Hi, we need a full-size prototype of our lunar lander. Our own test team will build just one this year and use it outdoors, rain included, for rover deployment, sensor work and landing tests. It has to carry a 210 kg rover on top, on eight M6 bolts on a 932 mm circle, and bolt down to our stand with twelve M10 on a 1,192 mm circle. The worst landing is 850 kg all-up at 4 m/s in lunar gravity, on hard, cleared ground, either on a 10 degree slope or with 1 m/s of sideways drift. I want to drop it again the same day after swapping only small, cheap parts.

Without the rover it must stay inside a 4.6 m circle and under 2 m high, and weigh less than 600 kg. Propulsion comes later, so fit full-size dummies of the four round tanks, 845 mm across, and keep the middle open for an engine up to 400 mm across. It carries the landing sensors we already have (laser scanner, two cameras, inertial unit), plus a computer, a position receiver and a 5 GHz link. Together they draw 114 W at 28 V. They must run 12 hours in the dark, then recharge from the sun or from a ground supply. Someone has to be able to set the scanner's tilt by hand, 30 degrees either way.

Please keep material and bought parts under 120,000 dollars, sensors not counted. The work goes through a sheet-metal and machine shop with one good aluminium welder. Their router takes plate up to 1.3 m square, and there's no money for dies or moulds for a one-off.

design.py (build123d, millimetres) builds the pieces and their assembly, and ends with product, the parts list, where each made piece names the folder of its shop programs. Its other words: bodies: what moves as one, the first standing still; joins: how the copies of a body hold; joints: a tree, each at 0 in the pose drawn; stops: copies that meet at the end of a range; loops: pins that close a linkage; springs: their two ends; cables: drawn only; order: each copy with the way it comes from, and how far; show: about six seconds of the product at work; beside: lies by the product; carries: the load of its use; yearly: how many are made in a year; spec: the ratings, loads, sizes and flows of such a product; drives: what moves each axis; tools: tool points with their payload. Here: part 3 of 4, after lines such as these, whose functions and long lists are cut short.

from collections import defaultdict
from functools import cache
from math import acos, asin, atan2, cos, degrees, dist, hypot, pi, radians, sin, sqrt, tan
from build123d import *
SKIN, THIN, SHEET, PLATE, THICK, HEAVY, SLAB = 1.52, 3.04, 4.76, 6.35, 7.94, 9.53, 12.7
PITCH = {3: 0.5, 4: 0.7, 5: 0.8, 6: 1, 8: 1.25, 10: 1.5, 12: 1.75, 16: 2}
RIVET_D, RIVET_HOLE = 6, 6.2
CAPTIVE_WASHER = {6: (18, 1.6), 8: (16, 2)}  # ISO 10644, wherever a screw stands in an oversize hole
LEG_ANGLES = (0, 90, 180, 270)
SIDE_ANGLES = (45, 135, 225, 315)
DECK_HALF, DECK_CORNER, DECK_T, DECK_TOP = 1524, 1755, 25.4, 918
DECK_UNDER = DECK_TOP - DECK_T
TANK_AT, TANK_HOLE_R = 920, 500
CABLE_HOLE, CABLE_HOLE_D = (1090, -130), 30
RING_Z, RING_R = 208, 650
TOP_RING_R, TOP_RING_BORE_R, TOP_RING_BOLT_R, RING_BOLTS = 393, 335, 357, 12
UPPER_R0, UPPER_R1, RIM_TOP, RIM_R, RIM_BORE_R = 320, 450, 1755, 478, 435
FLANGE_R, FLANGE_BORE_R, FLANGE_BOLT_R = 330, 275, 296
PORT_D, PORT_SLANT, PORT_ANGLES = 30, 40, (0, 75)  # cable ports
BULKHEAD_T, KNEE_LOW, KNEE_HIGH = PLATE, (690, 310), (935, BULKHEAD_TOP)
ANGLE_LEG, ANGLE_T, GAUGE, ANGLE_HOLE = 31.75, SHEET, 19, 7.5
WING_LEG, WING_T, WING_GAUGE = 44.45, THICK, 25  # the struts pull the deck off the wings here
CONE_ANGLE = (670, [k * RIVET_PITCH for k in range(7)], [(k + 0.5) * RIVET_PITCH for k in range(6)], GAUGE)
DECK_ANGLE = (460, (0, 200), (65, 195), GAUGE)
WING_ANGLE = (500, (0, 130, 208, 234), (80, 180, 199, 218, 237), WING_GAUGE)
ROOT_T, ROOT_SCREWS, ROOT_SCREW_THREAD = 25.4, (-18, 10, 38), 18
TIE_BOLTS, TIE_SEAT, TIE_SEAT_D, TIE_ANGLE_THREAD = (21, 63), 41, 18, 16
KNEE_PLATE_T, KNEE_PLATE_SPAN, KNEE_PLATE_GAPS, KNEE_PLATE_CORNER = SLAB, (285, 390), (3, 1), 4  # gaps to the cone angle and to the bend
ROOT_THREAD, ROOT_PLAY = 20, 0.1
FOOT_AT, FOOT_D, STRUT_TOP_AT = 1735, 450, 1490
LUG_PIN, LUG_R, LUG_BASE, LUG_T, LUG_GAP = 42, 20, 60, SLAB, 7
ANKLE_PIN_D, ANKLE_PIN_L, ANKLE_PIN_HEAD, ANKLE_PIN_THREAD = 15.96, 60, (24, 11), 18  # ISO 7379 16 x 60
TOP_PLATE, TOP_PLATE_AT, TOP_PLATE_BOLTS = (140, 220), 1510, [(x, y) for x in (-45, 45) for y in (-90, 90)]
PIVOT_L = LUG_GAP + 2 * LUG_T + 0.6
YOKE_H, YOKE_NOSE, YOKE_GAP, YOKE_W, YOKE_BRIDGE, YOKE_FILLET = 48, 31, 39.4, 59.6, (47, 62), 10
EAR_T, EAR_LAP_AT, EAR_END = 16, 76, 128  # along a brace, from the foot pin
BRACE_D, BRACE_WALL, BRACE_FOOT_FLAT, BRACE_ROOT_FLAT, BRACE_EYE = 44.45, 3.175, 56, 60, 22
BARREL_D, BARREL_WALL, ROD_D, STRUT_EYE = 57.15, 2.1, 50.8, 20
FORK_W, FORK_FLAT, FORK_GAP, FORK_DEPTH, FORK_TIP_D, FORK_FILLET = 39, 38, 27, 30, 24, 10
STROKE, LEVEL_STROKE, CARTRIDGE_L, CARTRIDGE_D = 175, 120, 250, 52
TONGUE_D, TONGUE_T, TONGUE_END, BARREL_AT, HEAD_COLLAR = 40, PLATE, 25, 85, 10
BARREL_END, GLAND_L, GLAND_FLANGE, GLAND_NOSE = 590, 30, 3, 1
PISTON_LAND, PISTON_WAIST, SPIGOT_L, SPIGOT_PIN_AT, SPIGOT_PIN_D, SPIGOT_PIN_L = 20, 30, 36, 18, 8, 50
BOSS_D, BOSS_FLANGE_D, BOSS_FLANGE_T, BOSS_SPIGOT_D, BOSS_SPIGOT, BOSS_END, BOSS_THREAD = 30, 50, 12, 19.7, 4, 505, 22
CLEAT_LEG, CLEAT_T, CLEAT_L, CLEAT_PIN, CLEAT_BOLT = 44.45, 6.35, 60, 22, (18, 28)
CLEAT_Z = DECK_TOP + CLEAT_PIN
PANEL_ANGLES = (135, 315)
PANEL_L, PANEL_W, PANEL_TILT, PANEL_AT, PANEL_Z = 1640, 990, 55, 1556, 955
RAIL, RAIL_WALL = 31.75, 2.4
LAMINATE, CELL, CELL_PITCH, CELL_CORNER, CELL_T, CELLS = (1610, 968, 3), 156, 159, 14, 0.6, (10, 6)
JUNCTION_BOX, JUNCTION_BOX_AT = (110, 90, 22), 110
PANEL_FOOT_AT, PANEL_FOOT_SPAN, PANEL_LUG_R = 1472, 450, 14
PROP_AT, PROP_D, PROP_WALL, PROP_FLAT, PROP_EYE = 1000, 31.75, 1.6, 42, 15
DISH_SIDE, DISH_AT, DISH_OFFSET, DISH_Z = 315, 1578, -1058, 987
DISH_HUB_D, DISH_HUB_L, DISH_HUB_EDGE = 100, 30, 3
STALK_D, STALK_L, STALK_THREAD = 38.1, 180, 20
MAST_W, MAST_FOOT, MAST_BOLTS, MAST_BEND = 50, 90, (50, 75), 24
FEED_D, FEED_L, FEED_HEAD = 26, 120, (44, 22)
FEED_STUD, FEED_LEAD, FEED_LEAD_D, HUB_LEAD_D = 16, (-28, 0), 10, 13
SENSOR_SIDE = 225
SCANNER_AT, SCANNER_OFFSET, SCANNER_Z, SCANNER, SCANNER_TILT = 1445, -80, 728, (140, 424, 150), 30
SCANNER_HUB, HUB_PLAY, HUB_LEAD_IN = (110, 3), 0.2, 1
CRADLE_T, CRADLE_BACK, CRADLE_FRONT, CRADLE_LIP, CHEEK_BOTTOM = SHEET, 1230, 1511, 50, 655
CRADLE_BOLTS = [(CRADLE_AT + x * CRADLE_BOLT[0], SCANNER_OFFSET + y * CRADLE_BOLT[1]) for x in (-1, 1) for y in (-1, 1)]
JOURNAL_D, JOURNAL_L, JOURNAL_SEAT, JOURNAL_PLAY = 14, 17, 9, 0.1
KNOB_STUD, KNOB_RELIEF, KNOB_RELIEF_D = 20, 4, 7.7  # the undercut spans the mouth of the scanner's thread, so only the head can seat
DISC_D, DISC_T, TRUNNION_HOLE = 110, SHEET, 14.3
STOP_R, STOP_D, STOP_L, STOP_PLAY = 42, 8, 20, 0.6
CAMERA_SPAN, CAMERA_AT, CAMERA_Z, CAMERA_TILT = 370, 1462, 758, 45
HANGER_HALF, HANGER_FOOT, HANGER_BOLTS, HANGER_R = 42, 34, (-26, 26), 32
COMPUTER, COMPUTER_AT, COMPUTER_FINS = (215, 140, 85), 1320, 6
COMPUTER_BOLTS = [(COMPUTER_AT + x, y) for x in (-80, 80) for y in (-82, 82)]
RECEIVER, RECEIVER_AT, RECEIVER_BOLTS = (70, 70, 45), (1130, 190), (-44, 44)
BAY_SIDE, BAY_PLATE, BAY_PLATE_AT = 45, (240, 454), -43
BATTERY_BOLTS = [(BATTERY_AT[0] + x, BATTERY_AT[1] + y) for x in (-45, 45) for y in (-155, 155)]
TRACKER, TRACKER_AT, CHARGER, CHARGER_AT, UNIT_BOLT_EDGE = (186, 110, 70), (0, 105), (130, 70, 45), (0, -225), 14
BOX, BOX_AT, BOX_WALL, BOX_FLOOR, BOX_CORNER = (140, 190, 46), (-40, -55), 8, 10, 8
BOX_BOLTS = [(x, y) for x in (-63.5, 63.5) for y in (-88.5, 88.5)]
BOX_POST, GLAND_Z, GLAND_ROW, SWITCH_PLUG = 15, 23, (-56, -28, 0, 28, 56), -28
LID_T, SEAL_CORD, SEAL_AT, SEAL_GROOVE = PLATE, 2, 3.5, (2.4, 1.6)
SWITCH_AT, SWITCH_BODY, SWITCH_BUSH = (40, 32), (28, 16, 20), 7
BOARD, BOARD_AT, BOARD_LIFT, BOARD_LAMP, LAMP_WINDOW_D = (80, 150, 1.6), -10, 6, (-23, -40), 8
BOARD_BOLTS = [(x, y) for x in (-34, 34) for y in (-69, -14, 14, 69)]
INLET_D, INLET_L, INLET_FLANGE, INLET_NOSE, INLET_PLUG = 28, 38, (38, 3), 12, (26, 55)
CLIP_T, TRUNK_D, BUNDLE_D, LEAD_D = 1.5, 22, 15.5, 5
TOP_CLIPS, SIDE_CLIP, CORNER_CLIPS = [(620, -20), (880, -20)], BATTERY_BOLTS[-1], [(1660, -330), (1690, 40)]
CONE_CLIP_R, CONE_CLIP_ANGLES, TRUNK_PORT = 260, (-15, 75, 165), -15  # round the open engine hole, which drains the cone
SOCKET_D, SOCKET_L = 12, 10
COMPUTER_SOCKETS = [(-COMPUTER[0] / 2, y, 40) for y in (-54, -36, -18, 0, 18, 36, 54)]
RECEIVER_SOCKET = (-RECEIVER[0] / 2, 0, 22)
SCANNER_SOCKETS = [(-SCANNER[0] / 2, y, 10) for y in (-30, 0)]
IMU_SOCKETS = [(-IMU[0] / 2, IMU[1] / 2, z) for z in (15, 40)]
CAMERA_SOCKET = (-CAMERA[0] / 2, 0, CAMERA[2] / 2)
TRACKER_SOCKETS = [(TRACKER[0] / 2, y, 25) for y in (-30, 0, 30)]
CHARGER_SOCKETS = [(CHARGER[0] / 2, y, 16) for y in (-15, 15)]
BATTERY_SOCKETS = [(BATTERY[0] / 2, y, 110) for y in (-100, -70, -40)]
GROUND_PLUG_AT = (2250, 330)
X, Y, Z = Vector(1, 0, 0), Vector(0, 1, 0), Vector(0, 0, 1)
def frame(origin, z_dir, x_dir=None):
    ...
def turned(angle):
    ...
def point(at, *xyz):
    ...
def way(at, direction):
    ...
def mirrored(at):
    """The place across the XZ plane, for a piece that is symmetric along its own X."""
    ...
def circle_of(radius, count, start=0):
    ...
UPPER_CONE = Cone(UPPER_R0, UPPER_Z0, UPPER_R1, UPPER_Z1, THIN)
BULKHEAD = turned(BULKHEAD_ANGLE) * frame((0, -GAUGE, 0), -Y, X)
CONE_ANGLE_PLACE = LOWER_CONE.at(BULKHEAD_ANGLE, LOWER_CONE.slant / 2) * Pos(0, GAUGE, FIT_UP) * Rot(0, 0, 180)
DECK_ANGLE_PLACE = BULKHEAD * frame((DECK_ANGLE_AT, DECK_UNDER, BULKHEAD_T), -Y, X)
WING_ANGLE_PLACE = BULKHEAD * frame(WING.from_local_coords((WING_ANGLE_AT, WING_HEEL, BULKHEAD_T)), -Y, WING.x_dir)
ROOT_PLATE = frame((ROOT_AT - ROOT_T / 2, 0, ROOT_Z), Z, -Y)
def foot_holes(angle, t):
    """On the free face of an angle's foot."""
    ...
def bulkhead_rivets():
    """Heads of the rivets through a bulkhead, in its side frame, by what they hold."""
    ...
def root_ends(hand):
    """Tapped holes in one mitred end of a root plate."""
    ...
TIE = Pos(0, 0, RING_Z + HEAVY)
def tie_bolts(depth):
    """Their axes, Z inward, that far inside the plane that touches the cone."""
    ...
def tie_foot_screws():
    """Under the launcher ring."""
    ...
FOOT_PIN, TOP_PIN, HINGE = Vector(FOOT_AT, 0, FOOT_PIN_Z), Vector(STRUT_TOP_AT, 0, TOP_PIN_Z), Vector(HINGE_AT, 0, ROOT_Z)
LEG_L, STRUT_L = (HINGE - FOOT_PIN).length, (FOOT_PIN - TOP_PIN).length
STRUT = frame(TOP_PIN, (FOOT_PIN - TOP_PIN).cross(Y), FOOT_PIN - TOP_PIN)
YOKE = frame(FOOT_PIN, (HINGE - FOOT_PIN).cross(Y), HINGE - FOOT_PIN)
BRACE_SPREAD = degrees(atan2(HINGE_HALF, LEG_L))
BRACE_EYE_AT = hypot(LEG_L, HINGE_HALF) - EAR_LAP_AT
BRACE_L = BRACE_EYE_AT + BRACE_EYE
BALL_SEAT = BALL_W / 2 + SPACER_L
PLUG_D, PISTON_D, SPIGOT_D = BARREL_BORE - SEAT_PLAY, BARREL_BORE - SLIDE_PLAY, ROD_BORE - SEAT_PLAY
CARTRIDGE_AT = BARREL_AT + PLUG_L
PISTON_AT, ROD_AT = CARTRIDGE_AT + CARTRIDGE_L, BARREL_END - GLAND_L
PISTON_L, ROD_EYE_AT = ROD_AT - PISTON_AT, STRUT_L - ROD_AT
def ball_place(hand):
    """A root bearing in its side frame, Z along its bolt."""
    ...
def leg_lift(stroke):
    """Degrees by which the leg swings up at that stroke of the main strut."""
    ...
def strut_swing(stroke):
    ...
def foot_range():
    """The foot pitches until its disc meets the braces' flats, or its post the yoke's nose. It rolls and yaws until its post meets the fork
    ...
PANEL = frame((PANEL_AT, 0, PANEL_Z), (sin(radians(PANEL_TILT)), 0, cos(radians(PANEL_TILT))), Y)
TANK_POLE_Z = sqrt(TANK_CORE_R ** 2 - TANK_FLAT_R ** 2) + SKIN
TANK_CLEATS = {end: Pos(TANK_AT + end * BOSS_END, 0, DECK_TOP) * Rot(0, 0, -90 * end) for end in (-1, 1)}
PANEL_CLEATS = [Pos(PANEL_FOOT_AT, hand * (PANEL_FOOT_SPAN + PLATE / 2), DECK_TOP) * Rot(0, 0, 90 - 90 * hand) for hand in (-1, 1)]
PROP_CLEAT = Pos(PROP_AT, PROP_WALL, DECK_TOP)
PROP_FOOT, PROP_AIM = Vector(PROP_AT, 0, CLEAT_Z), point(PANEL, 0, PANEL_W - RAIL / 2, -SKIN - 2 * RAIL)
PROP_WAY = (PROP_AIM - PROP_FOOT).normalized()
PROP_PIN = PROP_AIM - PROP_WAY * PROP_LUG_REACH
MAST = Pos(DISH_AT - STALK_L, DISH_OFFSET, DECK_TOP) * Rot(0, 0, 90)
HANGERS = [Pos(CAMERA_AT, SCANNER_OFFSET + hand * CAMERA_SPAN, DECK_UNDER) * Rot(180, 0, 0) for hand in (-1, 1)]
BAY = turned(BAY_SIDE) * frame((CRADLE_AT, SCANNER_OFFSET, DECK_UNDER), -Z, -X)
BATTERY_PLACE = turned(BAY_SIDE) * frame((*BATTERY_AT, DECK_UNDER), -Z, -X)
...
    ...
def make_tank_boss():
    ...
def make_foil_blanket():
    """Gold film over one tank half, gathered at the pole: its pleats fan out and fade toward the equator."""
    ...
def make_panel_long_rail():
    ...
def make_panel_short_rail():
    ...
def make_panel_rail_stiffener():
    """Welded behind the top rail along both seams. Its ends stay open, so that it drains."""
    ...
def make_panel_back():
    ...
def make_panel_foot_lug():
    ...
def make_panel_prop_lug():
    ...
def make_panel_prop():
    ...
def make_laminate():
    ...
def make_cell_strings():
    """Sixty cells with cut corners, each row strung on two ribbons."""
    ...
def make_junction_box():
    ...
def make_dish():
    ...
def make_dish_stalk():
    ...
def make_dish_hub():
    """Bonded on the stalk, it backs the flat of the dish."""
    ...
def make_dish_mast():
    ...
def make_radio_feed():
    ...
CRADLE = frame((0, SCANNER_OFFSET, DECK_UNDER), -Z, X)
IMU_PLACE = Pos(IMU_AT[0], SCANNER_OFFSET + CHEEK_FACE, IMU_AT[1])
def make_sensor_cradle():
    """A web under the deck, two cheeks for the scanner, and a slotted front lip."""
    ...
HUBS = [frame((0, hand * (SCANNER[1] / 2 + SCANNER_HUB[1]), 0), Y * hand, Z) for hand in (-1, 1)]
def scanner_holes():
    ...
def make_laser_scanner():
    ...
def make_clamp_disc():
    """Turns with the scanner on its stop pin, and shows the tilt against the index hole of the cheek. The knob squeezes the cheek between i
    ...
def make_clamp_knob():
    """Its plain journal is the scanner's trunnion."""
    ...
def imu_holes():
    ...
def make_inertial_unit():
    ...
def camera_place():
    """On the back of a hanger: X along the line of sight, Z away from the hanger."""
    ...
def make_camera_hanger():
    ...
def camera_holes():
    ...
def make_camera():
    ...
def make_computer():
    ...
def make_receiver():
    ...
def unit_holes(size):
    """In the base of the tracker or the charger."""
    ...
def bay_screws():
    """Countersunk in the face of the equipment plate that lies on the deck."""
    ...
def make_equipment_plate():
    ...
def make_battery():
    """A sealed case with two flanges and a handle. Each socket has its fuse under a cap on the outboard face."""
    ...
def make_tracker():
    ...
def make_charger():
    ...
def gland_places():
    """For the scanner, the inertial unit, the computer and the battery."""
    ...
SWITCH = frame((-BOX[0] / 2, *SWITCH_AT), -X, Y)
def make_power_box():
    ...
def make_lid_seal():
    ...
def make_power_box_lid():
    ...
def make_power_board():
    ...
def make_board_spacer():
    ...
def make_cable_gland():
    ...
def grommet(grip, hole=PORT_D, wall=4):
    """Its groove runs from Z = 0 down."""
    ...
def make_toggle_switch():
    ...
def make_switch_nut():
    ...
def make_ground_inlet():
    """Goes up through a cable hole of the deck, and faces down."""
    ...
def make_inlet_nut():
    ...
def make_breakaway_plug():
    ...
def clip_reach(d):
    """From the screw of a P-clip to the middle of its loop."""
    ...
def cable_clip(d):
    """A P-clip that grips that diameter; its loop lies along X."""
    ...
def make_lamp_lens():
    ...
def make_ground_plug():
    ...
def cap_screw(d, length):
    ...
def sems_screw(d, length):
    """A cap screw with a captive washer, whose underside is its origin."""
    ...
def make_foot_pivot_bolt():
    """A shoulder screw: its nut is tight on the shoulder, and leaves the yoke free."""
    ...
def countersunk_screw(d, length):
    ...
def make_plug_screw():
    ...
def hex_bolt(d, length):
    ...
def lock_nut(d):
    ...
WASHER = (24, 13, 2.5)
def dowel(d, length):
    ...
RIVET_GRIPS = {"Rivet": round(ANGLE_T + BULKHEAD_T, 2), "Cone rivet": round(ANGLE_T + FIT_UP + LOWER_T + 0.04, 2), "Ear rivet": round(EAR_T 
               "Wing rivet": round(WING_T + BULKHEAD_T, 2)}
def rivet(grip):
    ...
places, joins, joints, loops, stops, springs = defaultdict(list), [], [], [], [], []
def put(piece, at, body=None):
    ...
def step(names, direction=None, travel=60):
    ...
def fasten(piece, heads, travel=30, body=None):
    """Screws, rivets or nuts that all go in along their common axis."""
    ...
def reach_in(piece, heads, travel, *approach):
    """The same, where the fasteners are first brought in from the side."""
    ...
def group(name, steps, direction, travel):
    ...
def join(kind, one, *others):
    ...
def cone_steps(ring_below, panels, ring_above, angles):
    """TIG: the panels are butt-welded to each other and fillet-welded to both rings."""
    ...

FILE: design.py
def build_lower_body():
    quarters = [put("Lower cone quarter", turned(a)) for a in LEG_ANGLES]
    steps = cone_steps(put("Launcher ring", Pos(0, 0, RING_Z)), quarters, put("Cone top ring", Pos(0, 0, DECK_UNDER - PLATE)), LEG_ANGLES)
    rivets = bulkhead_rivets()
    *cone_rivets, tie_screw = [CONE_ANGLE_PLACE * at for at in foot_holes(CONE_ANGLE, ANGLE_T)]
    for a in SIDE_ANGLES:
        side = turned(a)
        hands = {"left": lambda at: side * at, "right": lambda at: side * mirrored(at)}
        for hand, place in hands.items():
            sub = [step(put(f"Bulkhead {hand}", place(BULKHEAD)))]
            for piece, at in (("Cone angle", CONE_ANGLE_PLACE), ("Deck angle", DECK_ANGLE_PLACE), ("Wing angle", WING_ANGLE_PLACE)):
                heads = [place(head) for head in rivets[piece.lower()]]
                sub += [step(put(piece, place(at)), way(heads[0], Z)), fasten("Wing rivet" if piece == "Wing angle" else "Rivet", heads)]
            steps += group(f"{hand} bulkhead {a}", sub, way(place(CONE_ANGLE_PLACE), Z), 500)
            steps.append(fasten("Cone rivet", [place(at) for at in cone_rivets]))
        steps += [step(put("Ring tie", side * TIE), way(side, -X), 200), fasten("Ring screw", [side * at for at in tie_foot_screws()])]
        steps += [fasten("Screw M6x25", [place(tie_screw)]) for place in hands.values()]
        sub = [step(put("Root plate", side * ROOT_PLATE)), step(put("Leg bracket", side * BLOCK), way(side, X)),
               fasten("Screw M8x40", [side * BLOCK * at * Pos(0, 0, ROOT_T) for at, size, _ in block_holes() if size == 8], 50),
               step(put("Bracket cheek", side * CHEEK), way(side, X)),
               fasten("Screw M6x16", [side * BLOCK * at * Pos(0, 0, SHEET) for at, size, _ in block_holes() if size == 6])]
        steps += group(f"leg root {a}", sub, way(side, X), 900)
        for hand, plate in ((-1, BULKHEAD * Pos(0, 0, -KNEE_PLATE_T)), (1, mirrored(BULKHEAD) * Rot(0, 180, 0))):
            heads = [side * ROOT_PLATE * at * Pos(0, 0, BULKHEAD_T + KNEE_PLATE_T) for at, _, _ in root_ends(hand)]
            steps += [step(put("Knee plate", side * plate), way(heads[0], Z)), fasten("Screw M8x35", heads, 45)]
        steps.append(fasten("Screw M10x60", [side * at for at in tie_bolts(TIE_SEAT)], 70))
    return steps

def build_deck():
    """The segments are clamped to a flat table and TIG-welded in alternate passes from both faces. The deck is then tried on the body, spotted and tapped."""
    level = Pos(0, 0, DECK_UNDER)
    centre = put("Deck centre", turned(45) * level)
    sides = [put("Deck side", turned(a) * level) for a in SIDE_ANGLES]
    corners = [put("Deck corner", turned(a) * level) for a in LEG_ANGLES]
    join("weld", centre, *sides)
    for k, corner in enumerate(corners):
        join("weld", corner, sides[k - 1], sides[k])
    steps = group("deck", [step(centre), step(sides, Z), step(corners, Z)], Z, 100)
    for side in map(turned, SIDE_ANGLES):
        for piece, screws in (("Sems screw M6x20", angle_screws(DECK_ANGLE_PLACE, DECK_ANGLE, ANGLE_T)), ("Sems screw M8x25", angle_screws(WING_ANGLE_PLACE, WING_ANGLE, WING_T))):
            steps.append(reach_in(piece, [side * at for at in screws], 70, way(side, X) * 1200))
    steps.append(fasten("Sems screw M6x20", under_deck(circle_of(TOP_RING_BOLT_R, RING_BOLTS, 180 / RING_BOLTS), PLATE)))
    return steps


def build_top_clevis(at):
    """Two lugs on their plate, held by countersunk screws from its far face."""
    plate = put("Strut top plate", at)
    lugs = [put("Pivot lug", at * frame((0, hand * LUG_GAP / 2, HEAVY + LUG_PIN), Y * hand, X * -hand)) for hand in (-1, 1)]
    return [step(plate), step(lugs, way(at, Z)), fasten("Lug screw", [at * screw for screw in LUG_SCREWS])]


def build_main_strut(leg, barrel_body, rod_body):
    """The gland is bonded for good. A used cartridge comes out with the head, after its pivot bolt and two screws."""
    along = lambda s: leg * STRUT * Pos(s, 0, 0)
    axial = lambda s: along(s) * frame((0, 0, 0), X, -Z)
    down, sideways = way(along(0), X), way(leg, Y)
    barrel, head = put("Strut barrel", along(BARREL_AT), barrel_body), put("Strut head", axial(0), barrel_body)
    cartridge, gland = put("Crush cartridge", axial(CARTRIDGE_AT), barrel_body), put("Strut gland", axial(ROD_AT), barrel_body)
    rod, piston = put("Strut rod", axial(ROD_AT), rod_body), put("Strut piston", axial(PISTON_AT), rod_body)
    rod_pin = put("Piston pin", along(ROD_AT + SPIGOT_PIN_AT) * frame((0, -SPIGOT_PIN_L / 2, 0), Y), rod_body)
    bushes = {hand: put("Fork bush", along(STRUT_L) * frame((0, hand * FORK_GAP / 2, 0), Y * hand), rod_body) for hand in (-1, 1)}
    join("press", rod, *bushes.values())
    join("press", piston, rod_pin)
    join("glue", rod, piston)  # retaining compound
    join("glue", barrel, gland)  # epoxy
    join("glue", head, cartridge)  # three dabs of silicone, which peel off
    springs.append({"copy": cartridge, "from": [barrel_body, list(along(CARTRIDGE_AT).position)], "to": [rod_body, list(along(PISTON_AT).position)]})
    plunger = [step(rod), *[{"put": [part], "path": [list(sideways * -hand * 2 * BUSH_L), list(down * ROD_D)]} for hand, part in bushes.items()],
               step(gland, -down), step(piston, -down), {**step(rod_pin, sideways), "aside": {gland: list(down * 2 * GLAND_L)}}]
    steps = [step(barrel), *group(rod_body, plunger, down, PISTON_L + 2 * GLAND_L), *group(f"head of {barrel_body}", [step(head), step(cartridge, down, 100)], -down, 320)]
    steps += [fasten("Plug screw", [axial(0) * at * Pos(0, 0, (BARREL_D - PLUG_D) / 2)], body=barrel_body) for at, _, _ in plug_holes()]
    return steps, dict(head=head, gland=gland, piston=piston)


def build_wishbone(a, body):
    """Yoke, braces, root bearings and spacers make one piece, which is lifted into its two forks and screwed at once."""
    yoke = turned(a) * YOKE
    sub, screws = [step(put("Foot yoke", yoke, body))], []
    for hand in (-1, 1):
        brace_at, ball_at = yoke * turned(hand * BRACE_SPREAD) * Pos(EAR_LAP_AT, 0, 0), turned(a + 45 * hand) * ball_place(-hand)
        brace, race = put("Lower strut", brace_at, body), put("Bearing race", brace_at * frame((BRACE_EYE_AT, 0, 0), Y), body)
        ball, seats = put("Bearing ball", ball_at), [ball_at * Rot(turn, 0, 0) * Pos(0, 0, -BALL_SEAT) for turn in (0, 180)]
        spacers = [put("Ball spacer", seat) for seat in seats]
        join("glue", brace, race)  # retaining compound
        join("glue", ball, *spacers)
        sub += [step(brace, way(brace_at, X), 80), fasten("Ear rivet", [yoke * at for at in ear_rivets(hand)], body=body), step([race, ball], way(brace_at, Y))]
        sub += [step(spacer, way(seat, -Z), 20) for spacer, seat in zip(spacers, seats)]
        screws.append(fasten("Screw M10x40", [ball_at * Pos(0, 0, BALL_SEAT + ROOT_PLAY + SHEET)], 45))
    return group(body, sub, -Z, 110) + screws


def build_foot(leg, body, leg_body):
    """The post's ball goes up between the bushes of the fork; one pin passes through yoke, fork and ball."""
    sole, on_pin = leg * Pos(FOOT_AT, 0, 0), lambda y: leg * frame(FOOT_PIN + Y * y, Y * y)
    post, eye = put("Foot post", sole * Pos(0, 0, HEAVY), body), leg * frame(FOOT_PIN, Y)
    race, ball = put("Foot race", eye, body), put("Foot ball", eye, leg_body)
    join("glue", post, race)  # retaining compound
    join("stake", race, post)  # roller-staked from both sides, before the post goes on its disc
    sub = [step(post), step([race, ball], way(leg, Y)), step(put("Foot disc", sole, body), -Z), fasten("Lug screw", [sole * screw for screw in POST_SCREWS], body=body)]
    shoulder = YOKE_W / 2 - ANKLE_PIN_L
    return group(body, sub, -Z, 90) + [fasten("Foot pivot bolt", [on_pin(YOKE_W / 2)], 90, leg_body), fasten("Washer", [on_pin(shoulder)], body=leg_body),
                                       fasten("Nut M12", [on_pin(shoulder - WASHER[2])], body=leg_body)]


def build_leg(n, a):
    leg, sideways = turned(a), way(turned(a), Y)
    swing_arm, foot, barrel, rod = f"leg {n}", f"foot {n}", f"barrel {n}", f"rod {n}"
    on_pin = lambda y: leg * frame(TOP_PIN + Y * y, Y * y)

    steps = group(f"top clevis {n}", build_top_clevis(leg * frame((STRUT_TOP_AT, 0, DECK_UNDER), -Z, X)), -Z, 60)
    steps.append(fasten("Screw M8x20", [leg * at for at in under_deck([(TOP_PLATE_AT + x, y) for x, y in TOP_PLATE_BOLTS], HEAVY)]))
    strut_steps, strut = build_main_strut(leg, barrel, rod)
    steps += group(f"main strut {n}", strut_steps, way(leg * STRUT, X), 80)
    steps.append(step(put("Pivot sleeve", leg * frame(TOP_PIN - Y * PIVOT_L / 2, Y)), sideways, 45))
    steps += [fasten("Washer", [on_pin(hand * PIVOT_L / 2)]) for hand in (-1, 1)]
    grip = PIVOT_L / 2 + WASHER[2]
    steps += [fasten("Top pivot bolt", [on_pin(grip)], 65), fasten("Nut M12", [on_pin(-grip)])]
    steps += build_wishbone(a, swing_arm) + build_foot(leg, foot, swing_arm)

    joint = lambda name, kind, on, moves, at, span: {"name": name, "type": kind, "on": on, "moves": moves, "at": list(point(leg, *at)), "axis": list(-sideways), "range": span}
    joints.extend([
        {**joint(f"leg hinge {n}", "hinge", "frame", swing_arm, HINGE, [0, leg_lift(STROKE)]), "holds_by": "load"},
        joint(f"strut swing {n}", "hinge", "frame", barrel, TOP_PIN, [0, strut_swing(STROKE)]),
        {"name": f"stroke {n}", "type": "slide", "on": barrel, "moves": rod, "at": list(point(leg * STRUT, BARREL_END, 0, 0)), "axis": list(way(leg * STRUT, -X)), "range": [0, STROKE]},
        {**joint(f"foot pivot {n}", "ball", swing_arm, foot, FOOT_PIN, foot_range()), "holds_by": "load", "after": {f"leg hinge {n}": leg_lift(LEVEL_STROKE)}},
    ])
    loops.append({"between": [rod, swing_arm], "at": list(point(leg, *FOOT_PIN)), "axis": list(sideways)})
    stops.extend([{"joint": f"stroke {n}", "at": 0, "between": [strut["piston"], strut["gland"]]},
                  {"joint": f"stroke {n}", "at": STROKE, "between": [strut["piston"], strut["head"]]}])
    return steps


def build_tank(a):
    """Two spun halves and two pole bosses, TIG-welded; the blankets are taped to the bosses."""
    leg, sub, halves, after = turned(a), [], [], []
    for end in (-1, 1):
        pole = leg * frame((TANK_AT, 0, CLEAT_Z), X * end, -Z)
        half, boss, blanket = put("Tank half", pole), put("Tank boss", pole * Pos(0, 0, TANK_POLE_Z)), put("Foil blanket", pole)
        halves.append(half)
        join("weld", half, boss)
        join("glue", boss, blanket)  # taped at the pole and along the equator
        sub += [step(half, way(pole, Z) if sub else None), step(boss, way(pole, Z))]
        after += [step(blanket, way(pole, Z), 520), step(put("Deck cleat", leg * TANK_CLEATS[end]), way(pole, Z)), fasten("Screw M10x25", [pole * Pos(0, 0, BOSS_END + CLEAT_T)])]
    join("weld", *halves)
    screws = fasten("Sems screw M6x20", [leg * at for cleat in TANK_CLEATS.values() for at in cleat_holes(cleat, CLEAT_T)])
    return group(f"tank {a}", sub + after, Z, 900) + [screws]


POWER_BOX, TRACKER_PLACE, CHARGER_PLACE = (BAY * Pos(*at, PLATE) for at in (BOX_AT, TRACKER_AT, CHARGER_AT))
INLET = turned(DISH_SIDE) * under_deck([CABLE_HOLE])[0]


def build_power_bay():
    """Fuses, lamp and arming switch are within an arm's reach of the deck's edge. The battery comes off by itself, after three plugs and four screws."""
    box, down, side = POWER_BOX, way(BAY, Z), turned(BAY_SIDE)
    board, rim = box * Pos(BOARD_AT, 0, BOX_FLOOR + BOARD_LIFT), box * Pos(0, 0, BOX[2])
    lid, lens = put("Power box lid", rim), put("Lamp lens", rim * Pos(BOARD_AT + BOARD_LAMP[0], BOARD_LAMP[1], LID_T))
    join("glue", lid, lens)
    sub = [step(put("Equipment plate", BAY)), step([put("Power box", box), put("Tracker", TRACKER_PLACE), put("Charger", CHARGER_PLACE)], down),
           fasten("Plate screw", [BAY * at for at in bay_screws()]), fasten("Cable gland", [box * at for at in gland_places()]),
           fasten("Board spacer", [board * Pos(x, y, -BOARD_LIFT) for x, y in BOARD_BOLTS], 50), step(put("Power board", board), down),
           fasten("Screw M3x12", [board * Pos(x, y, BOARD[2]) for x, y in BOARD_BOLTS], 50),
           reach_in("Arming switch", [box * SWITCH], -35, down * BOX[2]), fasten("Switch nut", [box * SWITCH]),
           fasten("Lid seal", [rim * Pos(0, 0, SEAL_CORD / 2 - SEAL_GROOVE[1])]),
           step(lid, down), fasten("Screw M4x16", [rim * Pos(x, y, LID_T) for x, y in BOX_BOLTS]), step(lens, down)]
    steps = group("power bay", sub, down, 100) + [fasten("Screw M6x16", [side * at for at in under_deck(CRADLE_BOLTS, PLATE)])]
    steps += [step(put("Battery", BATTERY_PLACE), down, 100), fasten("Screw M6x16", [side * at for at in under_deck(BATTERY_BOLTS, SHEET)])]
    inlet = [put("Ground inlet", INLET), put("Breakaway plug", INLET * Pos(0, 0, INLET_NOSE))]
    return steps + [step(inlet, down), fasten("Inlet nut", [turned(DISH_SIDE) * on_deck([CABLE_HOLE])[0]])]


def build_upper_cone():
    halves = [put("Upper cone half", turned(a)) for a in PANEL_ANGLES]
    sub = cone_steps(put("Cone flange", Pos(0, 0, DECK_TOP)), halves, put("Rover seat ring", Pos(0, 0, RIM_TOP - HEAVY)), PANEL_ANGLES)
    sub += [fasten("Cone grommet", [UPPER_CONE.at(a + port, PORT_SLANT)]) for a in PANEL_ANGLES for port in PORT_ANGLES]
    steps = group("upper cone", sub, Z, 600) + [fasten("Screw M6x16", on_deck(circle_of(FLANGE_BOLT_R, RING_BOLTS), PLATE))]
    return steps + [fasten("Deck grommet", [turned(a) * at for a in (SENSOR_SIDE, BAY_SIDE) for at in on_deck([CABLE_HOLE])], 40)]


def pinned(screw, cleat, z, y_head, y_nut, *approach):
    """An M10 screw and its lock nut, along the Y axis of a cleat."""
    return [reach_in(screw, [cleat * frame((0, y_head, z), Y)], 45, *approach), reach_in("Nut M10", [cleat * frame((0, y_nut, z), -Y)], 25, *approach)]


def build_panel(a):
    """A TIG-welded frame; the back sheet and the solar module are bonded on."""
    side = turned(a)
    middle = side * PANEL * Pos(0, PANEL_W / 2, 0)
    edges = (("Panel long rail", 0, PANEL_W), ("Panel short rail", 90, PANEL_L), ("Panel long rail", 180, PANEL_W), ("Panel short rail", 270, PANEL_L))
    rails = [put(piece, middle * Rot(0, 0, turn) * Pos(0, (RAIL - span) / 2, -SKIN - RAIL / 2)) for piece, turn, span in edges]
    lug_at = lambda x: side * PANEL * frame((x, 0, -SKIN - RAIL), -X, Y)
    feet = [put("Panel foot lug", lug_at(hand * PANEL_FOOT_SPAN + PLATE / 2)) for hand in (-1, 1)]
    stiffener = put("Panel rail stiffener", middle * Pos(0, (PANEL_W - RAIL) / 2, -SKIN - 1.5 * RAIL))
    prop_lug = put("Panel prop lug", lug_at(PROP_WALL + PLATE) * Pos(0, RAIL, 0))
    back, laminate = put("Panel back", middle * Pos(0, 0, -SKIN)), put("Laminate", middle)
    cells, junction = put("Cell strings", middle * Pos(0, 0, LAMINATE[2])), put("Junction box", side * PANEL * Pos(0, JUNCTION_BOX_AT, 0))
    for rail, following in zip(rails, rails[1:] + rails[:1]):
        join("weld", rail, following)
    join("weld", rails[0], *feet)
    join("weld", stiffener, rails[2], prop_lug)
    join("glue", back, *rails, laminate)
    join("glue", laminate, cells, junction)
    out = way(middle, Z)
    sub = [step(rails[0]), *[step(rail, out) for rail in rails[1:]], step(stiffener, -out), step([*feet, prop_lug], -out), step(back, out), step([laminate, cells, junction], out)]

    cleats = [side * cleat for cleat in [*PANEL_CLEATS, PROP_CLEAT]]
    steps = [step([put("Deck cleat", cleat) for cleat in cleats], Z), fasten("Sems screw M6x20", [at for cleat in cleats for at in cleat_holes(cleat, CLEAT_T)])]
    steps.append(step(put("Panel prop", side * frame(PROP_FOOT - PROP_WAY * PROP_EYE, PROP_WAY.cross(Y), PROP_WAY)), Z))
    steps += pinned("Screw M10x25", cleats[2], CLEAT_PIN, CLEAT_T, -2 * PROP_WALL, Z * 1000)
    steps += group(f"panel {a}", sub, out, 200)
    steps += [s for cleat in cleats[:2] for s in pinned("Screw M10x30", cleat, CLEAT_PIN, CLEAT_T, -PLATE, Z * 10 - way(side, X) * 120, way(side, Y) * 2000)]
    return steps + pinned("Screw M10x25", side * Pos(PROP_PIN.X, PROP_WALL, 0), PROP_PIN.Z, PLATE, -2 * PROP_WALL, Z * 100 - way(side, X) * 300)


def build_dish():
    side = turned(DISH_SIDE)
    axis = lambda x: side * frame((x, DISH_OFFSET, DISH_Z), X, Z)
    out = way(side, X)
    stalk, hub = put("Dish stalk", axis(DISH_AT - STALK_L)), put("Dish hub", axis(DISH_AT))
    join("glue", stalk, hub)  # epoxy
    sub = [step(put("Dish mast", side * MAST)), step(stalk, out), step(hub, out),
           fasten("Screw M10x20", [axis(DISH_AT - STALK_L - SHEET) * Rot(180, 0, 0)]),
           step(put("Dish", axis(DISH_AT)), out), fasten("Dish grommet", [axis(DISH_AT + SKIN) * Pos(*FEED_LEAD)]), fasten("Radio feed", [axis(DISH_AT + SKIN)])]
    return group("dish", sub, Z, 200) + [fasten("Screw M6x16", [side * MAST * Pos(0, y, SHEET) for y in MAST_BOLTS])]


def build_sensors():
    side = turned(SENSOR_SIDE)
    scanner_at, imu_at = side * Pos(SCANNER_AT, SCANNER_OFFSET, SCANNER_Z), side * IMU_PLACE
    cradle = put("Sensor cradle", side * CRADLE)
    sub = [step(cradle), step(put("Inertial unit", imu_at), way(side, Y)), fasten("Screw M5x12", [imu_at * at * Pos(0, 0, CRADLE_T) for at, _, _ in imu_holes()])]
    steps = group("sensor cradle", sub, -Z, 100) + [fasten("Screw M6x16", [side * at for at in under_deck(CRADLE_BOLTS, CRADLE_T)])]
    steps.append(step(put("Laser scanner", scanner_at, "scanner"), -Z, 200))
    # The two knobs are all that clamps the scanner: the stop pins run free in the cheeks' slots
    for k, hub in enumerate(HUBS, 1):
        face = scanner_at * hub * Pos(0, 0, HUB_PLAY + CRADLE_T)
        disc, pin = put("Clamp disc", face, "scanner"), put("Stop pin", face * Pos(-STOP_R, 0, DISC_T - STOP_L), "scanner")
        join("press", disc, pin)
        stops.append({"joint": "scanner tilt", "at": SCANNER_TILT * (2 * k - 3), "between": [pin, cradle]})
        steps += group(f"clamp disc {k}", [step(disc), step(pin, way(face, -Z), 30)], way(face, Z), 30)
        steps.append(fasten("Clamp knob", [face * Pos(0, 0, DISC_T)], 45, "scanner"))
    joints.append({"name": "scanner tilt", "type": "hinge", "on": "frame", "moves": "scanner", "at": list(scanner_at.position), "axis": list(way(side, Y)),
                   "range": [-SCANNER_TILT, SCANNER_TILT], "holds_by": ["Clamp disc-1", cradle]})
    for k, hanger in enumerate(HANGERS):
        camera = side * hanger * camera_place()
        sub = [step(put("Camera hanger", side * hanger)), step(put("Camera", camera), way(camera, Z)),
               fasten("Screw M4x8", [camera * at * Pos(0, 0, THIN) for at, _, _ in camera_holes()])]
        steps += group(f"camera {k + 1}", sub, -Z, 250) + [fasten("Screw M6x16", [side * hanger * Pos(x, GAUGE, THIN) for x in HANGER_BOLTS])]
    steps.append(step([put("Computer", side * Pos(COMPUTER_AT, 0, DECK_TOP)), put("Receiver", side * Pos(*RECEIVER_AT, DECK_TOP))], Z))
    return steps + [fasten("Screw M6x16", [side * at for at in on_deck(COMPUTER_BOLTS + RECEIVER_SCREWS, THIN)])]


TOP_CLIP_PLACES = {a: [turned(a) * at for at in on_deck(TOP_CLIPS)] for a in SIDE_ANGLES}
DISH_CLIP_PLACES = [turned(a) * frame((x, y, DECK_UNDER), -Z, Y) for a, (x, y) in zip((SENSOR_SIDE, DISH_SIDE - 45, DISH_SIDE - 45), (SIDE_CLIP, *CORNER_CLIPS))]
GROUND_PLUG = frame((*GROUND_PLUG_AT, 14), X)


def build_clips():
    steps, trunk = [], TOP_CLIP_PLACES[BAY_SIDE] + [cone_clip(a) for a in CONE_CLIP_ANGLES]
    bundles = [at for a in (*PANEL_ANGLES, SENSOR_SIDE) for at in TOP_CLIP_PLACES[a]]
    for piece, clips in (("Trunk clip", trunk), ("Bundle clip", bundles), ("Lead clip", DISH_CLIP_PLACES)):
        steps += [fasten(piece, clips, 100), fasten("Screw M6x12", [at * Pos(0, 0, CLIP_T) for at in clips], 100)]
    return steps + [step(put("Ground plug", GROUND_PLUG), Z)]


def copies(piece, shape):
    return [at * shape for at in places[piece]]


order = build_lower_body() + build_deck()
order += [s for n, a in enumerate(LEG_ANGLES, 1) for s in build_leg(n, a)]
order += [s for a in LEG_ANGLES for s in build_tank(a)] + build_clips() + build_upper_cone() + build_power_bay() + build_sensors() + build_dish()
order += [s for a in PANEL_ANGLES for s in build_panel(a)]

if __name__ == "__main__":
    assembly = Compound(children=[
        *copies("Deck centre", make_deck_centre()),  # Deck centre
        *copies("Deck side", make_deck_side()),  # Deck side
        *copies("Deck corner", make_deck_corner()),  # Deck corner
        *copies("Launcher ring", make_launcher_ring()),  # Launcher ring
        *copies("Lower cone quarter", make_lower_cone_quarter()),  # Lower cone quarter
        *copies("Cone top ring", make_cone_top_ring()),  # Cone top ring
        *copies("Cone flange", make_cone_flange()),  # Cone flange
        *copies("Upper cone half", make_upper_cone_half()),  # Upper cone half
        *copies("Rover seat ring", make_rover_seat_ring()),  # Rover seat ring
        *copies("Bulkhead left", make_bulkhead_left()),  # Bulkhead left
        *copies("Bulkhead right", make_bulkhead_right()),  # Bulkhead right
        *copies("Cone angle", make_cone_angle()),  # Cone angle
        *copies("Deck angle", make_deck_angle()),  # Deck angle
        *copies("Wing angle", make_wing_angle()),  # Wing angle
        *copies("Root plate", make_root_plate()),  # Root plate
        *copies("Ring tie", make_ring_tie()),  # Ring tie
        *copies("Knee plate", make_knee_plate()),  # Knee plate
        *copies("Leg bracket", make_leg_bracket()),  # Leg bracket
        *copies("Bracket cheek", make_bracket_cheek()),  # Bracket cheek
        *copies("Ball spacer", make_ball_spacer()),  # Ball spacer
        *copies("Bearing ball", make_bearing_ball()),  # Bearing ball
        *copies("Bearing race", make_bearing_race()),  # Bearing race
        *copies("Lower strut", make_lower_strut()),  # Lower strut
        *copies("Foot yoke", make_foot_yoke()),  # Foot yoke
        *copies("Strut top plate", make_strut_top_plate()),  # Strut top plate
        *copies("Pivot lug", make_pivot_lug()),  # Pivot lug
        *copies("Pivot sleeve", make_pivot_sleeve()),  # Pivot sleeve
        *copies("Foot disc", make_foot_disc()),  # Foot disc
        *copies("Foot post", make_foot_post()),  # Foot post
        *copies("Foot race", make_foot_race()),  # Foot race
        *copies("Foot ball", make_foot_ball()),  # Foot ball
        *copies("Strut barrel", make_strut_barrel()),  # Strut barrel
        *copies("Strut head", make_strut_head()),  # Strut head
        *copies("Crush cartridge", make_crush_cartridge()),  # Crush cartridge
        *copies("Strut piston", make_strut_piston()),  # Strut piston
        *copies("Strut gland", make_strut_gland()),  # Strut gland
        *copies("Strut rod", make_strut_rod()),  # Strut rod
        *copies("Fork bush", make_fork_bush()),  # Fork bush
        *copies("Tank half", make_tank_half()),  # Tank half
        *copies("Tank boss", make_tank_boss()),  # Tank boss
        *copies("Foil blanket", make_foil_blanket()),  # Foil blanket
        *copies("Deck cleat", make_deck_cleat()),  # Deck cleat
        *copies("Panel long rail", make_panel_long_rail()),  # Panel long rail
        *copies("Panel short rail", make_panel_short_rail()),  # Panel short rail
        *copies("Panel rail stiffener", make_panel_rail_stiffener()),  # Panel rail stiffener
        *copies("Panel foot lug", make_panel_foot_lug()),  # Panel foot lug
        *copies("Panel prop lug", make_panel_prop_lug()),  # Panel prop lug
        *copies("Panel prop", make_panel_prop()),  # Panel prop
        *copies("Panel back", make_panel_back()),  # Panel back
        *copies("Laminate", make_laminate()),  # Laminate
        *copies("Cell strings", make_cell_strings()),  # Cell strings
        *copies("Junction box", make_junction_box()),  # Junction box
        *copies("Dish mast", make_dish_mast()),  # Dish mast
        *copies("Dish stalk", make_dish_stalk()),  # Dish stalk
        *copies("Dish hub", make_dish_hub()),  # Dish hub
        *copies("Dish", make_dish()),  # Dish
        *copies("Radio feed", make_radio_feed()),  # Radio feed
        *copies("Sensor cradle", make_sensor_cradle()),  # Sensor cradle
        *copies("Laser scanner", make_laser_scanner()),  # Laser scanner
        *copies("Clamp disc", make_clamp_disc()),  # Clamp disc
        *copies("Stop pin", dowel(STOP_D, STOP_L)),  # Stop pin
        *copies("Clamp knob", make_clamp_knob()),  # Clamp knob
        *copies("Inertial unit", make_inertial_unit()),  # Inertial unit
        *copies("Arming switch", make_toggle_switch()),  # Arming switch
        *copies("Switch nut", make_switch_nut()),  # Switch nut
        *copies("Trunk clip", cable_clip(TRUNK_D)),  # Trunk clip
        *copies("Bundle clip", cable_clip(BUNDLE_D)),  # Bundle clip
        *copies("Lead clip", cable_clip(LEAD_D)),  # Lead clip
        *copies("Ground plug", make_ground_plug()),  # Ground plug
        *copies("Ground inlet", make_ground_inlet()),  # Ground inlet
        *copies("Inlet nut", make_inlet_nut()),  # Inlet nut
        *copies("Breakaway plug", make_breakaway_plug()),  # Breakaway plug
        *copies("Camera hanger", make_camera_hanger()),  # Camera hanger
        *copies("Camera", make_camera()),  # Camera
        *copies("Computer", make_computer()),  # Computer
        *copies("Receiver", make_receiver()),  # Receiver
        *copies("Equipment plate", make_equipment_plate()),  # Equipment plate
        *copies("Battery", make_battery()),  # Battery
        *copies("Tracker", make_tracker()),  # Tracker
        *copies("Charger", make_charger()),  # Charger
        *copies("Power box", make_power_box()),  # Power box
        *copies("Power box lid", make_power_box_lid()),  # Power box lid
        *copies("Lid seal", make_lid_seal()),  # Lid seal
        *copies("Lamp lens", make_lamp_lens()),  # Lamp lens
        *copies("Power board", make_power_board()),  # Power board
        *copies("Board spacer", make_board_spacer()),  # Board spacer
        *copies("Cable gland", make_cable_gland()),  # Cable gland
        *copies("Cone grommet", grommet(THIN + 0.5)),  # Cone grommet
        *copies("Deck grommet", grommet(DECK_T)),  # Deck grommet
        *copies("Dish grommet", grommet(SKIN, FEED_LEAD_D, 2)),  # Dish grommet
        *copies("Rivet", rivet(RIVET_GRIPS["Rivet"])),  # Rivet
        *copies("Cone rivet", rivet(RIVET_GRIPS["Cone rivet"])),  # Cone rivet
        *copies("Wing rivet", rivet(RIVET_GRIPS["Wing rivet"])),  # Wing rivet
        *copies("Ear rivet", rivet(RIVET_GRIPS["Ear rivet"])),  # Ear rivet
        *copies("Ring screw", countersunk_screw(8, 25)),  # Ring screw
        *copies("Lug screw", countersunk_screw(6, 20)),  # Lug screw
        *copies("Plate screw", countersunk_screw(5, 16)),  # Plate screw
        *copies("Plug screw", make_plug_screw()),  # Plug screw
        *copies("Piston pin", dowel(SPIGOT_PIN_D, SPIGOT_PIN_L)),  # Piston pin
        *copies("Top pivot bolt", hex_bolt(12, 55)),  # Top pivot bolt

        *copies("Foot pivot bolt", make_foot_pivot_bolt()),  # Foot pivot bolt
        *copies("Washer", bush(*WASHER)),  # Washer
        *copies("Nut M12", lock_nut(12)),  # Nut M12
        *copies("Nut M10", lock_nut(10)),  # Nut M10
        *copies("Sems screw M8x25", sems_screw(8, 25)),  # Sems screw M8x25
        *copies("Sems screw M6x20", sems_screw(6, 20)),  # Sems screw M6x20
        *copies("Screw M10x60", cap_screw(10, 60)),  # Screw M10x60
        *copies("Screw M10x40", cap_screw(10, 40)),  # Screw M10x40
        *copies("Screw M10x30", cap_screw(10, 30)),  # Screw M10x30
        *copies("Screw M10x25", cap_screw(10, 25)),  # Screw M10x25
        *copies("Screw M10x20", cap_screw(10, 20)),  # Screw M10x20
        *copies("Screw M8x40", cap_screw(8, 40)),  # Screw M8x40
        *copies("Screw M8x35", cap_screw(8, 35)),  # Screw M8x35
        *copies("Screw M8x20", cap_screw(8, 20)),  # Screw M8x20
        *copies("Screw M6x25", cap_screw(6, 25)),  # Screw M6x25
        *copies("Screw M6x16", cap_screw(6, 16)),  # Screw M6x16
        *copies("Screw M6x12", cap_screw(6, 12)),  # Screw M6x12
        *copies("Screw M5x12", cap_screw(5, 12)),  # Screw M5x12
        *copies("Screw M4x16", cap_screw(4, 16)),  # Screw M4x16
        *copies("Screw M4x8", cap_screw(4, 8)),  # Screw M4x8
        *copies("Screw M3x12", cap_screw(3, 12)),  # Screw M3x12
    ])


# ---------------------------------------------------------------- the product

def made(material, finish, *names):
    return {name: {"folder": name.lower().replace(" ", "_"), "material": material, "finish": finish} for name in names}


def threads(holes):
    return [{"male": False, "d": size, "pitch": PITCH[size], "from": list(at.position), "to": list(point(at, 0, 0, -depth))} for at, size, depth in holes]


def stud(d, length, start=0):
    return [{"male": True, "d": d, "pitch": PITCH[d], "from": [0, 0, -start], "to": [0, 0, -start - length]}]


def unit(name, finish, material, grams, **more):
    return {"bought": name, "finish": finish, "material": material, "grams": grams, **more}


BAR, FORMING, GOLD = "aluminium 6061-T6", "aluminium 5052-H32", "gold"
pieces = {
    **made(BAR, "aluminium", "Deck centre", "Deck side", "Deck corner", "Launcher ring", "Cone top ring", "Cone flange", "Rover seat ring", "Cone angle",
           "Deck angle", "Deck cleat", "Root plate", "Strut piston", "Equipment plate", "Power box"),
    **made(FORMING, "aluminium", "Lower cone quarter", "Upper cone half", "Bulkhead left", "Bulkhead right", "Wing angle", "Tank half",
           "Sensor cradle", "Clamp disc", "Camera hanger", "Power box lid"),
    **made(BAR, GOLD, "Leg bracket", "Lower strut", "Strut top plate", "Pivot lug", "Strut head", "Strut barrel", "Strut rod", "Panel long rail", "Panel short rail",
           "Panel rail stiffener", "Panel foot lug", "Panel prop lug", "Panel prop"),
    **made(FORMING, GOLD, "Bracket cheek", "Panel back"),
    **made("aluminium 7075-T6", GOLD, "Foot yoke", "Foot post"),
    **made("aluminium 7075-T6", "#8a7355 paint", "Foot disc"),
    **made(BAR, "black paint", "Tank boss"),
    **made(BAR, "white paint", "Dish stalk", "Dish hub"),
    **made("aluminium 7075-T6", "white paint", "Dish mast"),
    **made(FORMING, "white paint", "Dish"),
    **made(BAR, "#a01c28 paint", "Clamp knob"),
    **made("stainless steel 303", "stainless steel", "Ball spacer", "Pivot sleeve"),
    **made("phosphor bronze", "bronze", "Strut gland", "Fork bush"),
    **made("FR4", "green", "Power board"),
    **made(BAR, "aluminium", "Ring tie", "Knee plate"),
    "Bearing ball": unit("spherical plain bearing GE12C", "steel", "steel", 6),
    "Bearing race": unit("spherical plain bearing GE12C", "steel", "steel", 11),
    "Foot ball": unit("spherical plain bearing 16 x 32 x 21, series K, PTFE-lined, 17-4PH race with staking grooves", "steel", "steel", 62),
    "Foot race": unit("spherical plain bearing 16 x 32 x 21, series K, PTFE-lined, 17-4PH race with staking grooves", "steel", "steel", 26),
    "Crush cartridge": unit("two-stage aluminium honeycomb crush cartridge 52 x 250, 12 kN for 80 mm, then 16 kN", "aluminium", "aluminium", 80),
    "Foil blanket": unit("gold aluminised polyester film blanket", "gold", "PET", 120),
    "Laminate": unit("frameless solar module 60 cells 30 V 250 W", "white plastic", "glass", 11000),
    "Cell strings": unit("frameless solar module 60 cells 30 V 250 W", "#2c3350 plastic", "silicon", 700),
    "Junction box": unit("frameless solar module 60 cells 30 V 250 W", "gold", "PC", 200),
    "Radio feed": unit("5 GHz radio feed 24 V 6 W", "white plastic", "ASA", 250, threads=stud(10, FEED_STUD)),
    "Laser scanner": unit("laser scanner 28 V 25 W", "#352c3e paint", "aluminium", 6500, threads=threads(scanner_holes())),
    "Inertial unit": unit("inertial measurement unit 12 V 6 W", "black paint", "aluminium", 1200, threads=threads(imu_holes())),
    "Camera": unit("machine vision camera with lens 12 V 3 W", "dark grey paint", "aluminium", 250, threads=threads(camera_holes())),
    "Computer": unit("fanless computer with two aerials 28 V 70 W", "black paint", "aluminium", 2800),
    "Receiver": unit("satellite position receiver with aerial 5 V 1 W", "black plastic", "ASA", 180),
    "Battery": unit("cased lithium-ion battery 28 V 54 Ah, IP67, with protection board, thermistor and three 15 A fuses", "dark grey paint", "aluminium", 11000),
    "Tracker": unit("two-input buck-boost peak-power tracker 28 V 20 A, IP67", "blue paint", "aluminium", 1300, threads=threads(unit_holes(TRACKER))),
    "Charger": unit("DC charger, 28 V 10 A in, 32 V 8 A out, IP67, with input fuse and reverse blocking", "blue paint", "aluminium", 600, threads=threads(unit_holes(CHARGER))),
    "Ground inlet": unit("keyed two-pole breakaway connector 28 V 10 A, IP67", "black plastic", "PA6", 45,
                         threads=[{"male": True, "d": INLET_D, "pitch": 1.5, "from": [0, 0, 0], "to": [0, 0, -INLET_L]}]),
    "Breakaway plug": unit("keyed two-pole breakaway connector 28 V 10 A, IP67", "black plastic", "PA6", 35),
    "Inlet nut": unit("panel nut M28 x 1.5", "black plastic", "PA6", 4, threads=[{"male": False, "d": INLET_D, "pitch": 1.5, "from": [0, 0, 0], "to": [0, 0, 6]}]),
    "Lid seal": unit("O-ring 180 x 2, EPDM, 50 Shore", "black rubber", "rubber EPDM", 2),
    "Arming switch": unit("sealed toggle switch 28 V 15 A", "steel", "steel", 25, threads=[{"male": True, "d": 12, "pitch": 0.75, "from": [0, 0, SWITCH_BUSH], "to": [0, 0, -BOX_WALL]}]),
    "Switch nut": {"bought": "ISO4035 M12x0.75"},
    "Trunk clip": unit("nylon P-clip 22", "black plastic", "PA6", 3),
    "Bundle clip": unit("nylon P-clip 16", "black plastic", "PA6", 2),
    "Lead clip": unit("nylon P-clip 5", "black plastic", "PA6", 1),
    "Lamp lens": unit("panel lens 8", "clear", "PC", 0.5),
    "Ground plug": unit("keyed two-pole plug 28 V 10 A", "orange plastic", "PA6", 60),
    "Cable gland": {"bought": "GLAND M12"},
    "Board spacer": unit("nylon spacer 6 x 3.2 x 6", "white plastic", "PA6", 0.2),
    "Cone grommet": unit("rubber grommet 30 x 3.5", "black rubber", "rubber", 4),
    "Deck grommet": unit("rubber grommet 30 x 25", "black rubber", "rubber", 12),
    "Dish grommet": unit("rubber grommet 10 x 1.5", "black rubber", "rubber", 1),
    **{name: {"bought": f"RIVET {RIVET_D}x{grip}"} for name, grip in RIVET_GRIPS.items()},
    "Ring screw": {"bought": "ISO10642 M8x25"},
    "Lug screw": {"bought": "ISO10642 M6x20"},
    "Plate screw": {"bought": "ISO10642 M5x16"},
    "Plug screw": {"bought": "ISO7380 M5x10"},
    "Piston pin": {"bought": "ISO2338 8x50"},
    "Stop pin": {"bought": "ISO2338 8x20"},
    "Top pivot bolt": {"bought": "ISO4017 M12x55"},
    "Foot pivot bolt": unit("socket shoulder screw 16 x 60, M12, to ISO 7379", "blackened steel", "steel", 145, threads=stud(12, ANKLE_PIN_THREAD, ANKLE_PIN_L)),
    **{f"Sems screw M{d}x{length}": unit(f"socket cap screw M{d}x{length} with captive washer, to ISO 10644", "steel", "steel", grams, threads=stud(d, length - CAPTIVE_WASHER[d][1]))
       for d, length, grams in ((6, 20, 9), (8, 25, 17))},
    "Washer": {"bought": "ISO7089 M12"},
    **{name: {"bought": "ISO7040 " + name.split()[1]} for name in places if name.startswith("Nut")},
    **{name: {"bought": "ISO4762 " + name.split()[1]} for name in places if name.startswith("Screw")},
}
pieces["Clamp knob"]["threads"] = stud(10, KNOB_STUD - KNOB_RELIEF, JOURNAL_L + KNOB_RELIEF)


def cable(d, points, finish="black rubber"):
    """points: places on the frame, or (body, place). The cable passes each along its neighbours."""
    named = [p if isinstance(p, tuple) else ("frame", p) for p in points]
    runs = [(q - p).normalized() for (_, p), (_, q) in zip(named, named[1:])]
    ways = [runs[0], *[(a + b).normalized() for a, b in zip(runs, runs[1:])], runs[-1]]
    return {"d": d, "finish": finish, "through": [[body, list(p), list(w)] for (body, p), w in zip(named, ways)]}


def plug_in(at, socket, direction, lead=25):
    """From a socket, straight out."""
    return [point(at, *(Vector(socket) + direction * reach)) for reach in (SOCKET_L, SOCKET_L + lead)]


def threaded(at, offset, *heights):
    """Through a hole, along its Z axis."""
    return [point(at, *offset, z) for z in heights]


def in_clip(clip_place, d, offset=(0, 0), x=0):
    return point(clip_place, x, offset[0] - clip_reach(d), offset[1] + d / 2 + CLIP_T + 0.1)


def clipped(clip_place, d, offset=(0, 0)):
    return [in_clip(clip_place, d, offset, x) for x in (-25, 0, 25)]


def from_gland(k):
    return threaded(POWER_BOX * gland_places()[k], (0, 0), BOARD_AT + BOARD[0] / 2 - BOX[0] / 2, 0, 22, 40)


def along_deck(a, port, offset, d=BUNDLE_D):
    """Out of the upper cone, and through the two clips on a side of the deck."""
    out = threaded(UPPER_CONE.at(a + port, PORT_SLANT), (offset[1], -offset[0]), -30, 0, 25)
    return out + [p for at in TOP_CLIP_PLACES[a] for p in clipped(at, d, offset)]


def down_through_deck(a, offset):
    return threaded(turned(a) * Pos(*CABLE_HOLE, DECK_TOP), offset, 25, 3, -DECK_T - 3, -DECK_T - 25)


def trunk(lead, k, a, port, offset):
    """One of six cables from the power bay: through a drip loop, up through the deck, round the inside of the upper cone, and out to a side."""
    bay, (up, across) = turned(BAY_SIDE), circle_of(7.4, 6)[k]
    start, end = point(bay.inverse(), *lead[-1]), Vector(CABLE_HOLE[0] + up, CABLE_HOLE[1] + across)
    drip = [point(bay, end.X + share * (start.X - end.X), end.Y + share * (start.Y - end.Y), DECK_UNDER - drop + 2 * up) for share, drop in ((0.6, 110), (0.15, 95))]
    over = [point(bay, end.X - 45, end.Y + 20, DECK_TOP + 50 + up), point(bay, 975, -60 + across, DECK_TOP + 25 + up)]
    entry, leave = BAY_SIDE + TRUNK_PORT, (a + port + 90) % 360 - 90
    turn = 15 if leave > entry else -15
    ring = [in_clip(cone_clip(angle), TRUNK_D, (across * turn / 15, up)) for angle in range(entry + turn, leave, turn)]
    return lead + drip + down_through_deck(BAY_SIDE, (up, across))[::-1] + over + along_deck(BAY_SIDE, TRUNK_PORT, (across, up), TRUNK_D)[::-1] + ring + along_deck(a, port, offset)


def harness():
    side, near, bay = turned(SENSOR_SIDE), turned(DISH_SIDE), turned(BAY_SIDE)
    computer, scanner, imu = side * Pos(COMPUTER_AT, 0, DECK_TOP), side * Pos(SCANNER_AT, SCANNER_OFFSET, SCANNER_Z), side * IMU_PLACE
    bundle, strands = circle_of(4.2, 3, 210), [(0, 0), *circle_of(7.3, 7)]
    outlet = lambda k: trunk(from_gland(k), (3, 0, 2)[k], SENSOR_SIDE, TRUNK_PORT, bundle[(0, 2, 1)[k]])
    over_hole = lambda k, x, y: [point(side, CABLE_HOLE[0] + x, CABLE_HOLE[1] + y, DECK_TOP + 45)] + down_through_deck(SENSOR_SIDE, strands[k])
    data = lambda k, strand: plug_in(computer, COMPUTER_SOCKETS[k], -X) + over_hole(strand, 30, 25 + 4 * k)
    to_scanner = lambda k: [point(side, 1200, SCANNER_OFFSET - 30 + 25 * k, SCANNER_Z - 10)] + [("scanner", p) for p in plug_in(scanner, SCANNER_SOCKETS[k], -X)[::-1]]
    to_imu = lambda k: [point(side, 1120, 20, SCANNER_Z + 45 + 15 * k)] + plug_in(imu, IMU_SOCKETS[k], -X, 40)[::-1]
    to_battery = lambda k, *sag: [point(bay, x, y, DECK_UNDER - z) for x, y, z in sag] + plug_in(BATTERY_PLACE, BATTERY_SOCKETS[k], X)[::-1]
    cables = []
    for k, a in enumerate(PANEL_ANGLES[::-1]):
        junction = [point(turned(a) * PANEL, -JUNCTION_BOX[0] / 2 - x, JUNCTION_BOX_AT, -JUNCTION_BOX[2] / 2) for x in (25, 0)]
        lie = [point(turned(a), x, y, DECK_TOP + z) for x, y, z in ((1080, -45, 6), (1200, -65, 5), (1300, -85, 7), (1380, -100, 22), (1440, -110, 50))]
        cables.append(cable(7, trunk(plug_in(TRACKER_PLACE, TRACKER_SOCKETS[k], X), (5, 1)[k], a, 0, (4, 0)) + lie + junction))
    to_inlet = [point(near, CABLE_HOLE[0] + x, CABLE_HOLE[1] + y, DECK_TOP + z) for x, y, z in ((-110, 60, 20), (-40, 18, 65))] + threaded(INLET, (0, 0), -INLET_L - 25, -INLET_L)
    to_switch = [point(POWER_BOX, *p) for p in ((BOARD_AT + BOARD[0] / 2, SWITCH_PLUG, GLAND_Z), (48, SWITCH_PLUG + 4, 28), (48, 0, 40), (20, 36, 41))]
    cables += [
        cable(8, plug_in(TRACKER_PLACE, TRACKER_SOCKETS[2], X) + to_battery(0, (1215, 75, 55), (1215, 135, 105), (1260, 185, 120))),
        cable(6, from_gland(3) + to_battery(1, (1265, -50, 90), (1235, 60, 150), (1245, 200, 140))),
        cable(7, plug_in(CHARGER_PLACE, CHARGER_SOCKETS[1], X) + to_battery(2, (1245, -255, 80), (1225, -120, 165), (1210, 90, 175), (1235, 230, 145))),
        cable(7, trunk(plug_in(CHARGER_PLACE, CHARGER_SOCKETS[0], X), 4, DISH_SIDE, 0, (-4, 0)) + to_inlet),
        cable(4, to_switch + threaded(POWER_BOX * SWITCH, (0, 0), -50, -BOX_WALL - SWITCH_BODY[2])),
        cable(6, outlet(0) + over_hole(4, -35, 15) + to_scanner(0)),
        cable(6, outlet(1) + over_hole(5, -35, 35) + to_imu(0)),
        cable(6, outlet(2) + [point(side, 1050, 10, DECK_TOP + 8)] + plug_in(computer, COMPUTER_SOCKETS[5], -X)[::-1]),
        cable(5, data(1, 0) + to_scanner(1)),
        cable(5, data(2, 7) + to_imu(1)),
        cable(5, plug_in(computer, COMPUTER_SOCKETS[6], -X) + [point(side, x, y, DECK_TOP + 12) for x, y in ((1100, 80), (1035, 140))]
              + plug_in(side * Pos(*RECEIVER_AT, DECK_TOP), RECEIVER_SOCKET, -X)[::-1]),
    ]
    for (socket, strand), hanger, around in zip(((0, 6), (3, 1)), HANGERS, (-1, 1)):
        slack = [point(side, x, SCANNER_OFFSET + around * y, DECK_UNDER - z) for x, y, z in ((1160, 200, 65), (1290, CAMERA_SPAN, 45))]
        cables.append(cable(5, data(socket, strand) + slack + plug_in(side * hanger * camera_place(), CAMERA_SOCKET, -X)[::-1]))
    edge = [point(turned(DISH_SIDE - 45), DECK_CORNER + x, y, DECK_TOP + z) for x, y, z in ((10, 130, -DECK_T - 8), (14, 175, 12), (20, 250, 38))]
    feed = threaded(near * frame((DISH_AT, DISH_OFFSET, DISH_Z), X, Z), FEED_LEAD, -DISH_HUB_L - 15, -DISH_HUB_L, -6, SKIN + 12) + [point(near, DISH_AT + 40, DISH_OFFSET, DISH_Z - FEED_D / 2)]
    sag = [point(side, x, y, DECK_UNDER - z) for x, y, z in ((1170, 170, 45), (1380, 385, 70))]
    cables.append(cable(5, data(4, 2) + sag + [p for at in DISH_CLIP_PLACES for p in clipped(at, LEAD_D)] + edge + feed))
    brace = places["Lower strut"][0]
    cord = threaded(INLET * Pos(0, 0, INLET_NOSE + INLET_PLUG[1]), (0, 0), 0, 40) + [point(near, 1000, -60, 640), point(near, 800, 10, 420)]
    cord += [("leg 1", point(brace, x, 0, 0) + Z * (BRACE_D / 2 + lift)) for x, lift in ((BRACE_L - 150, 30), (BRACE_L - 260, 8), (BRACE_L - 380, 6), (BRACE_L / 2, 6), (380, 6), (260, 10))]
    cord += [Vector(FOOT_AT + x, y, z) for x, y, z in ((0, -110, 30), (120, -100, 16), (225, -65, 14), (310, -10, 6))]
    cord += [Vector(GROUND_PLUG_AT[0] - 120, GROUND_PLUG_AT[1] - 40, 5), *threaded(GROUND_PLUG, (0, 0), -30, 0)]
    return cables + [cable(7, cord)]


def legs_at(*strokes, slope=0):
    """The four legs at those strokes. Their feet lie on ground that rises by that slope toward leg 1."""
    moves = {}
    for n, (a, stroke) in enumerate(zip(LEG_ANGLES, strokes), 1):
        lean = slope * (stroke > 0)
        moves |= {f"leg hinge {n}": leg_lift(stroke), f"foot pivot {n}.turn": lean * round(cos(radians(a))) - leg_lift(stroke)}
        moves[f"foot pivot {n}.tilt"] = lean * round(sin(radians(a)))
    return moves
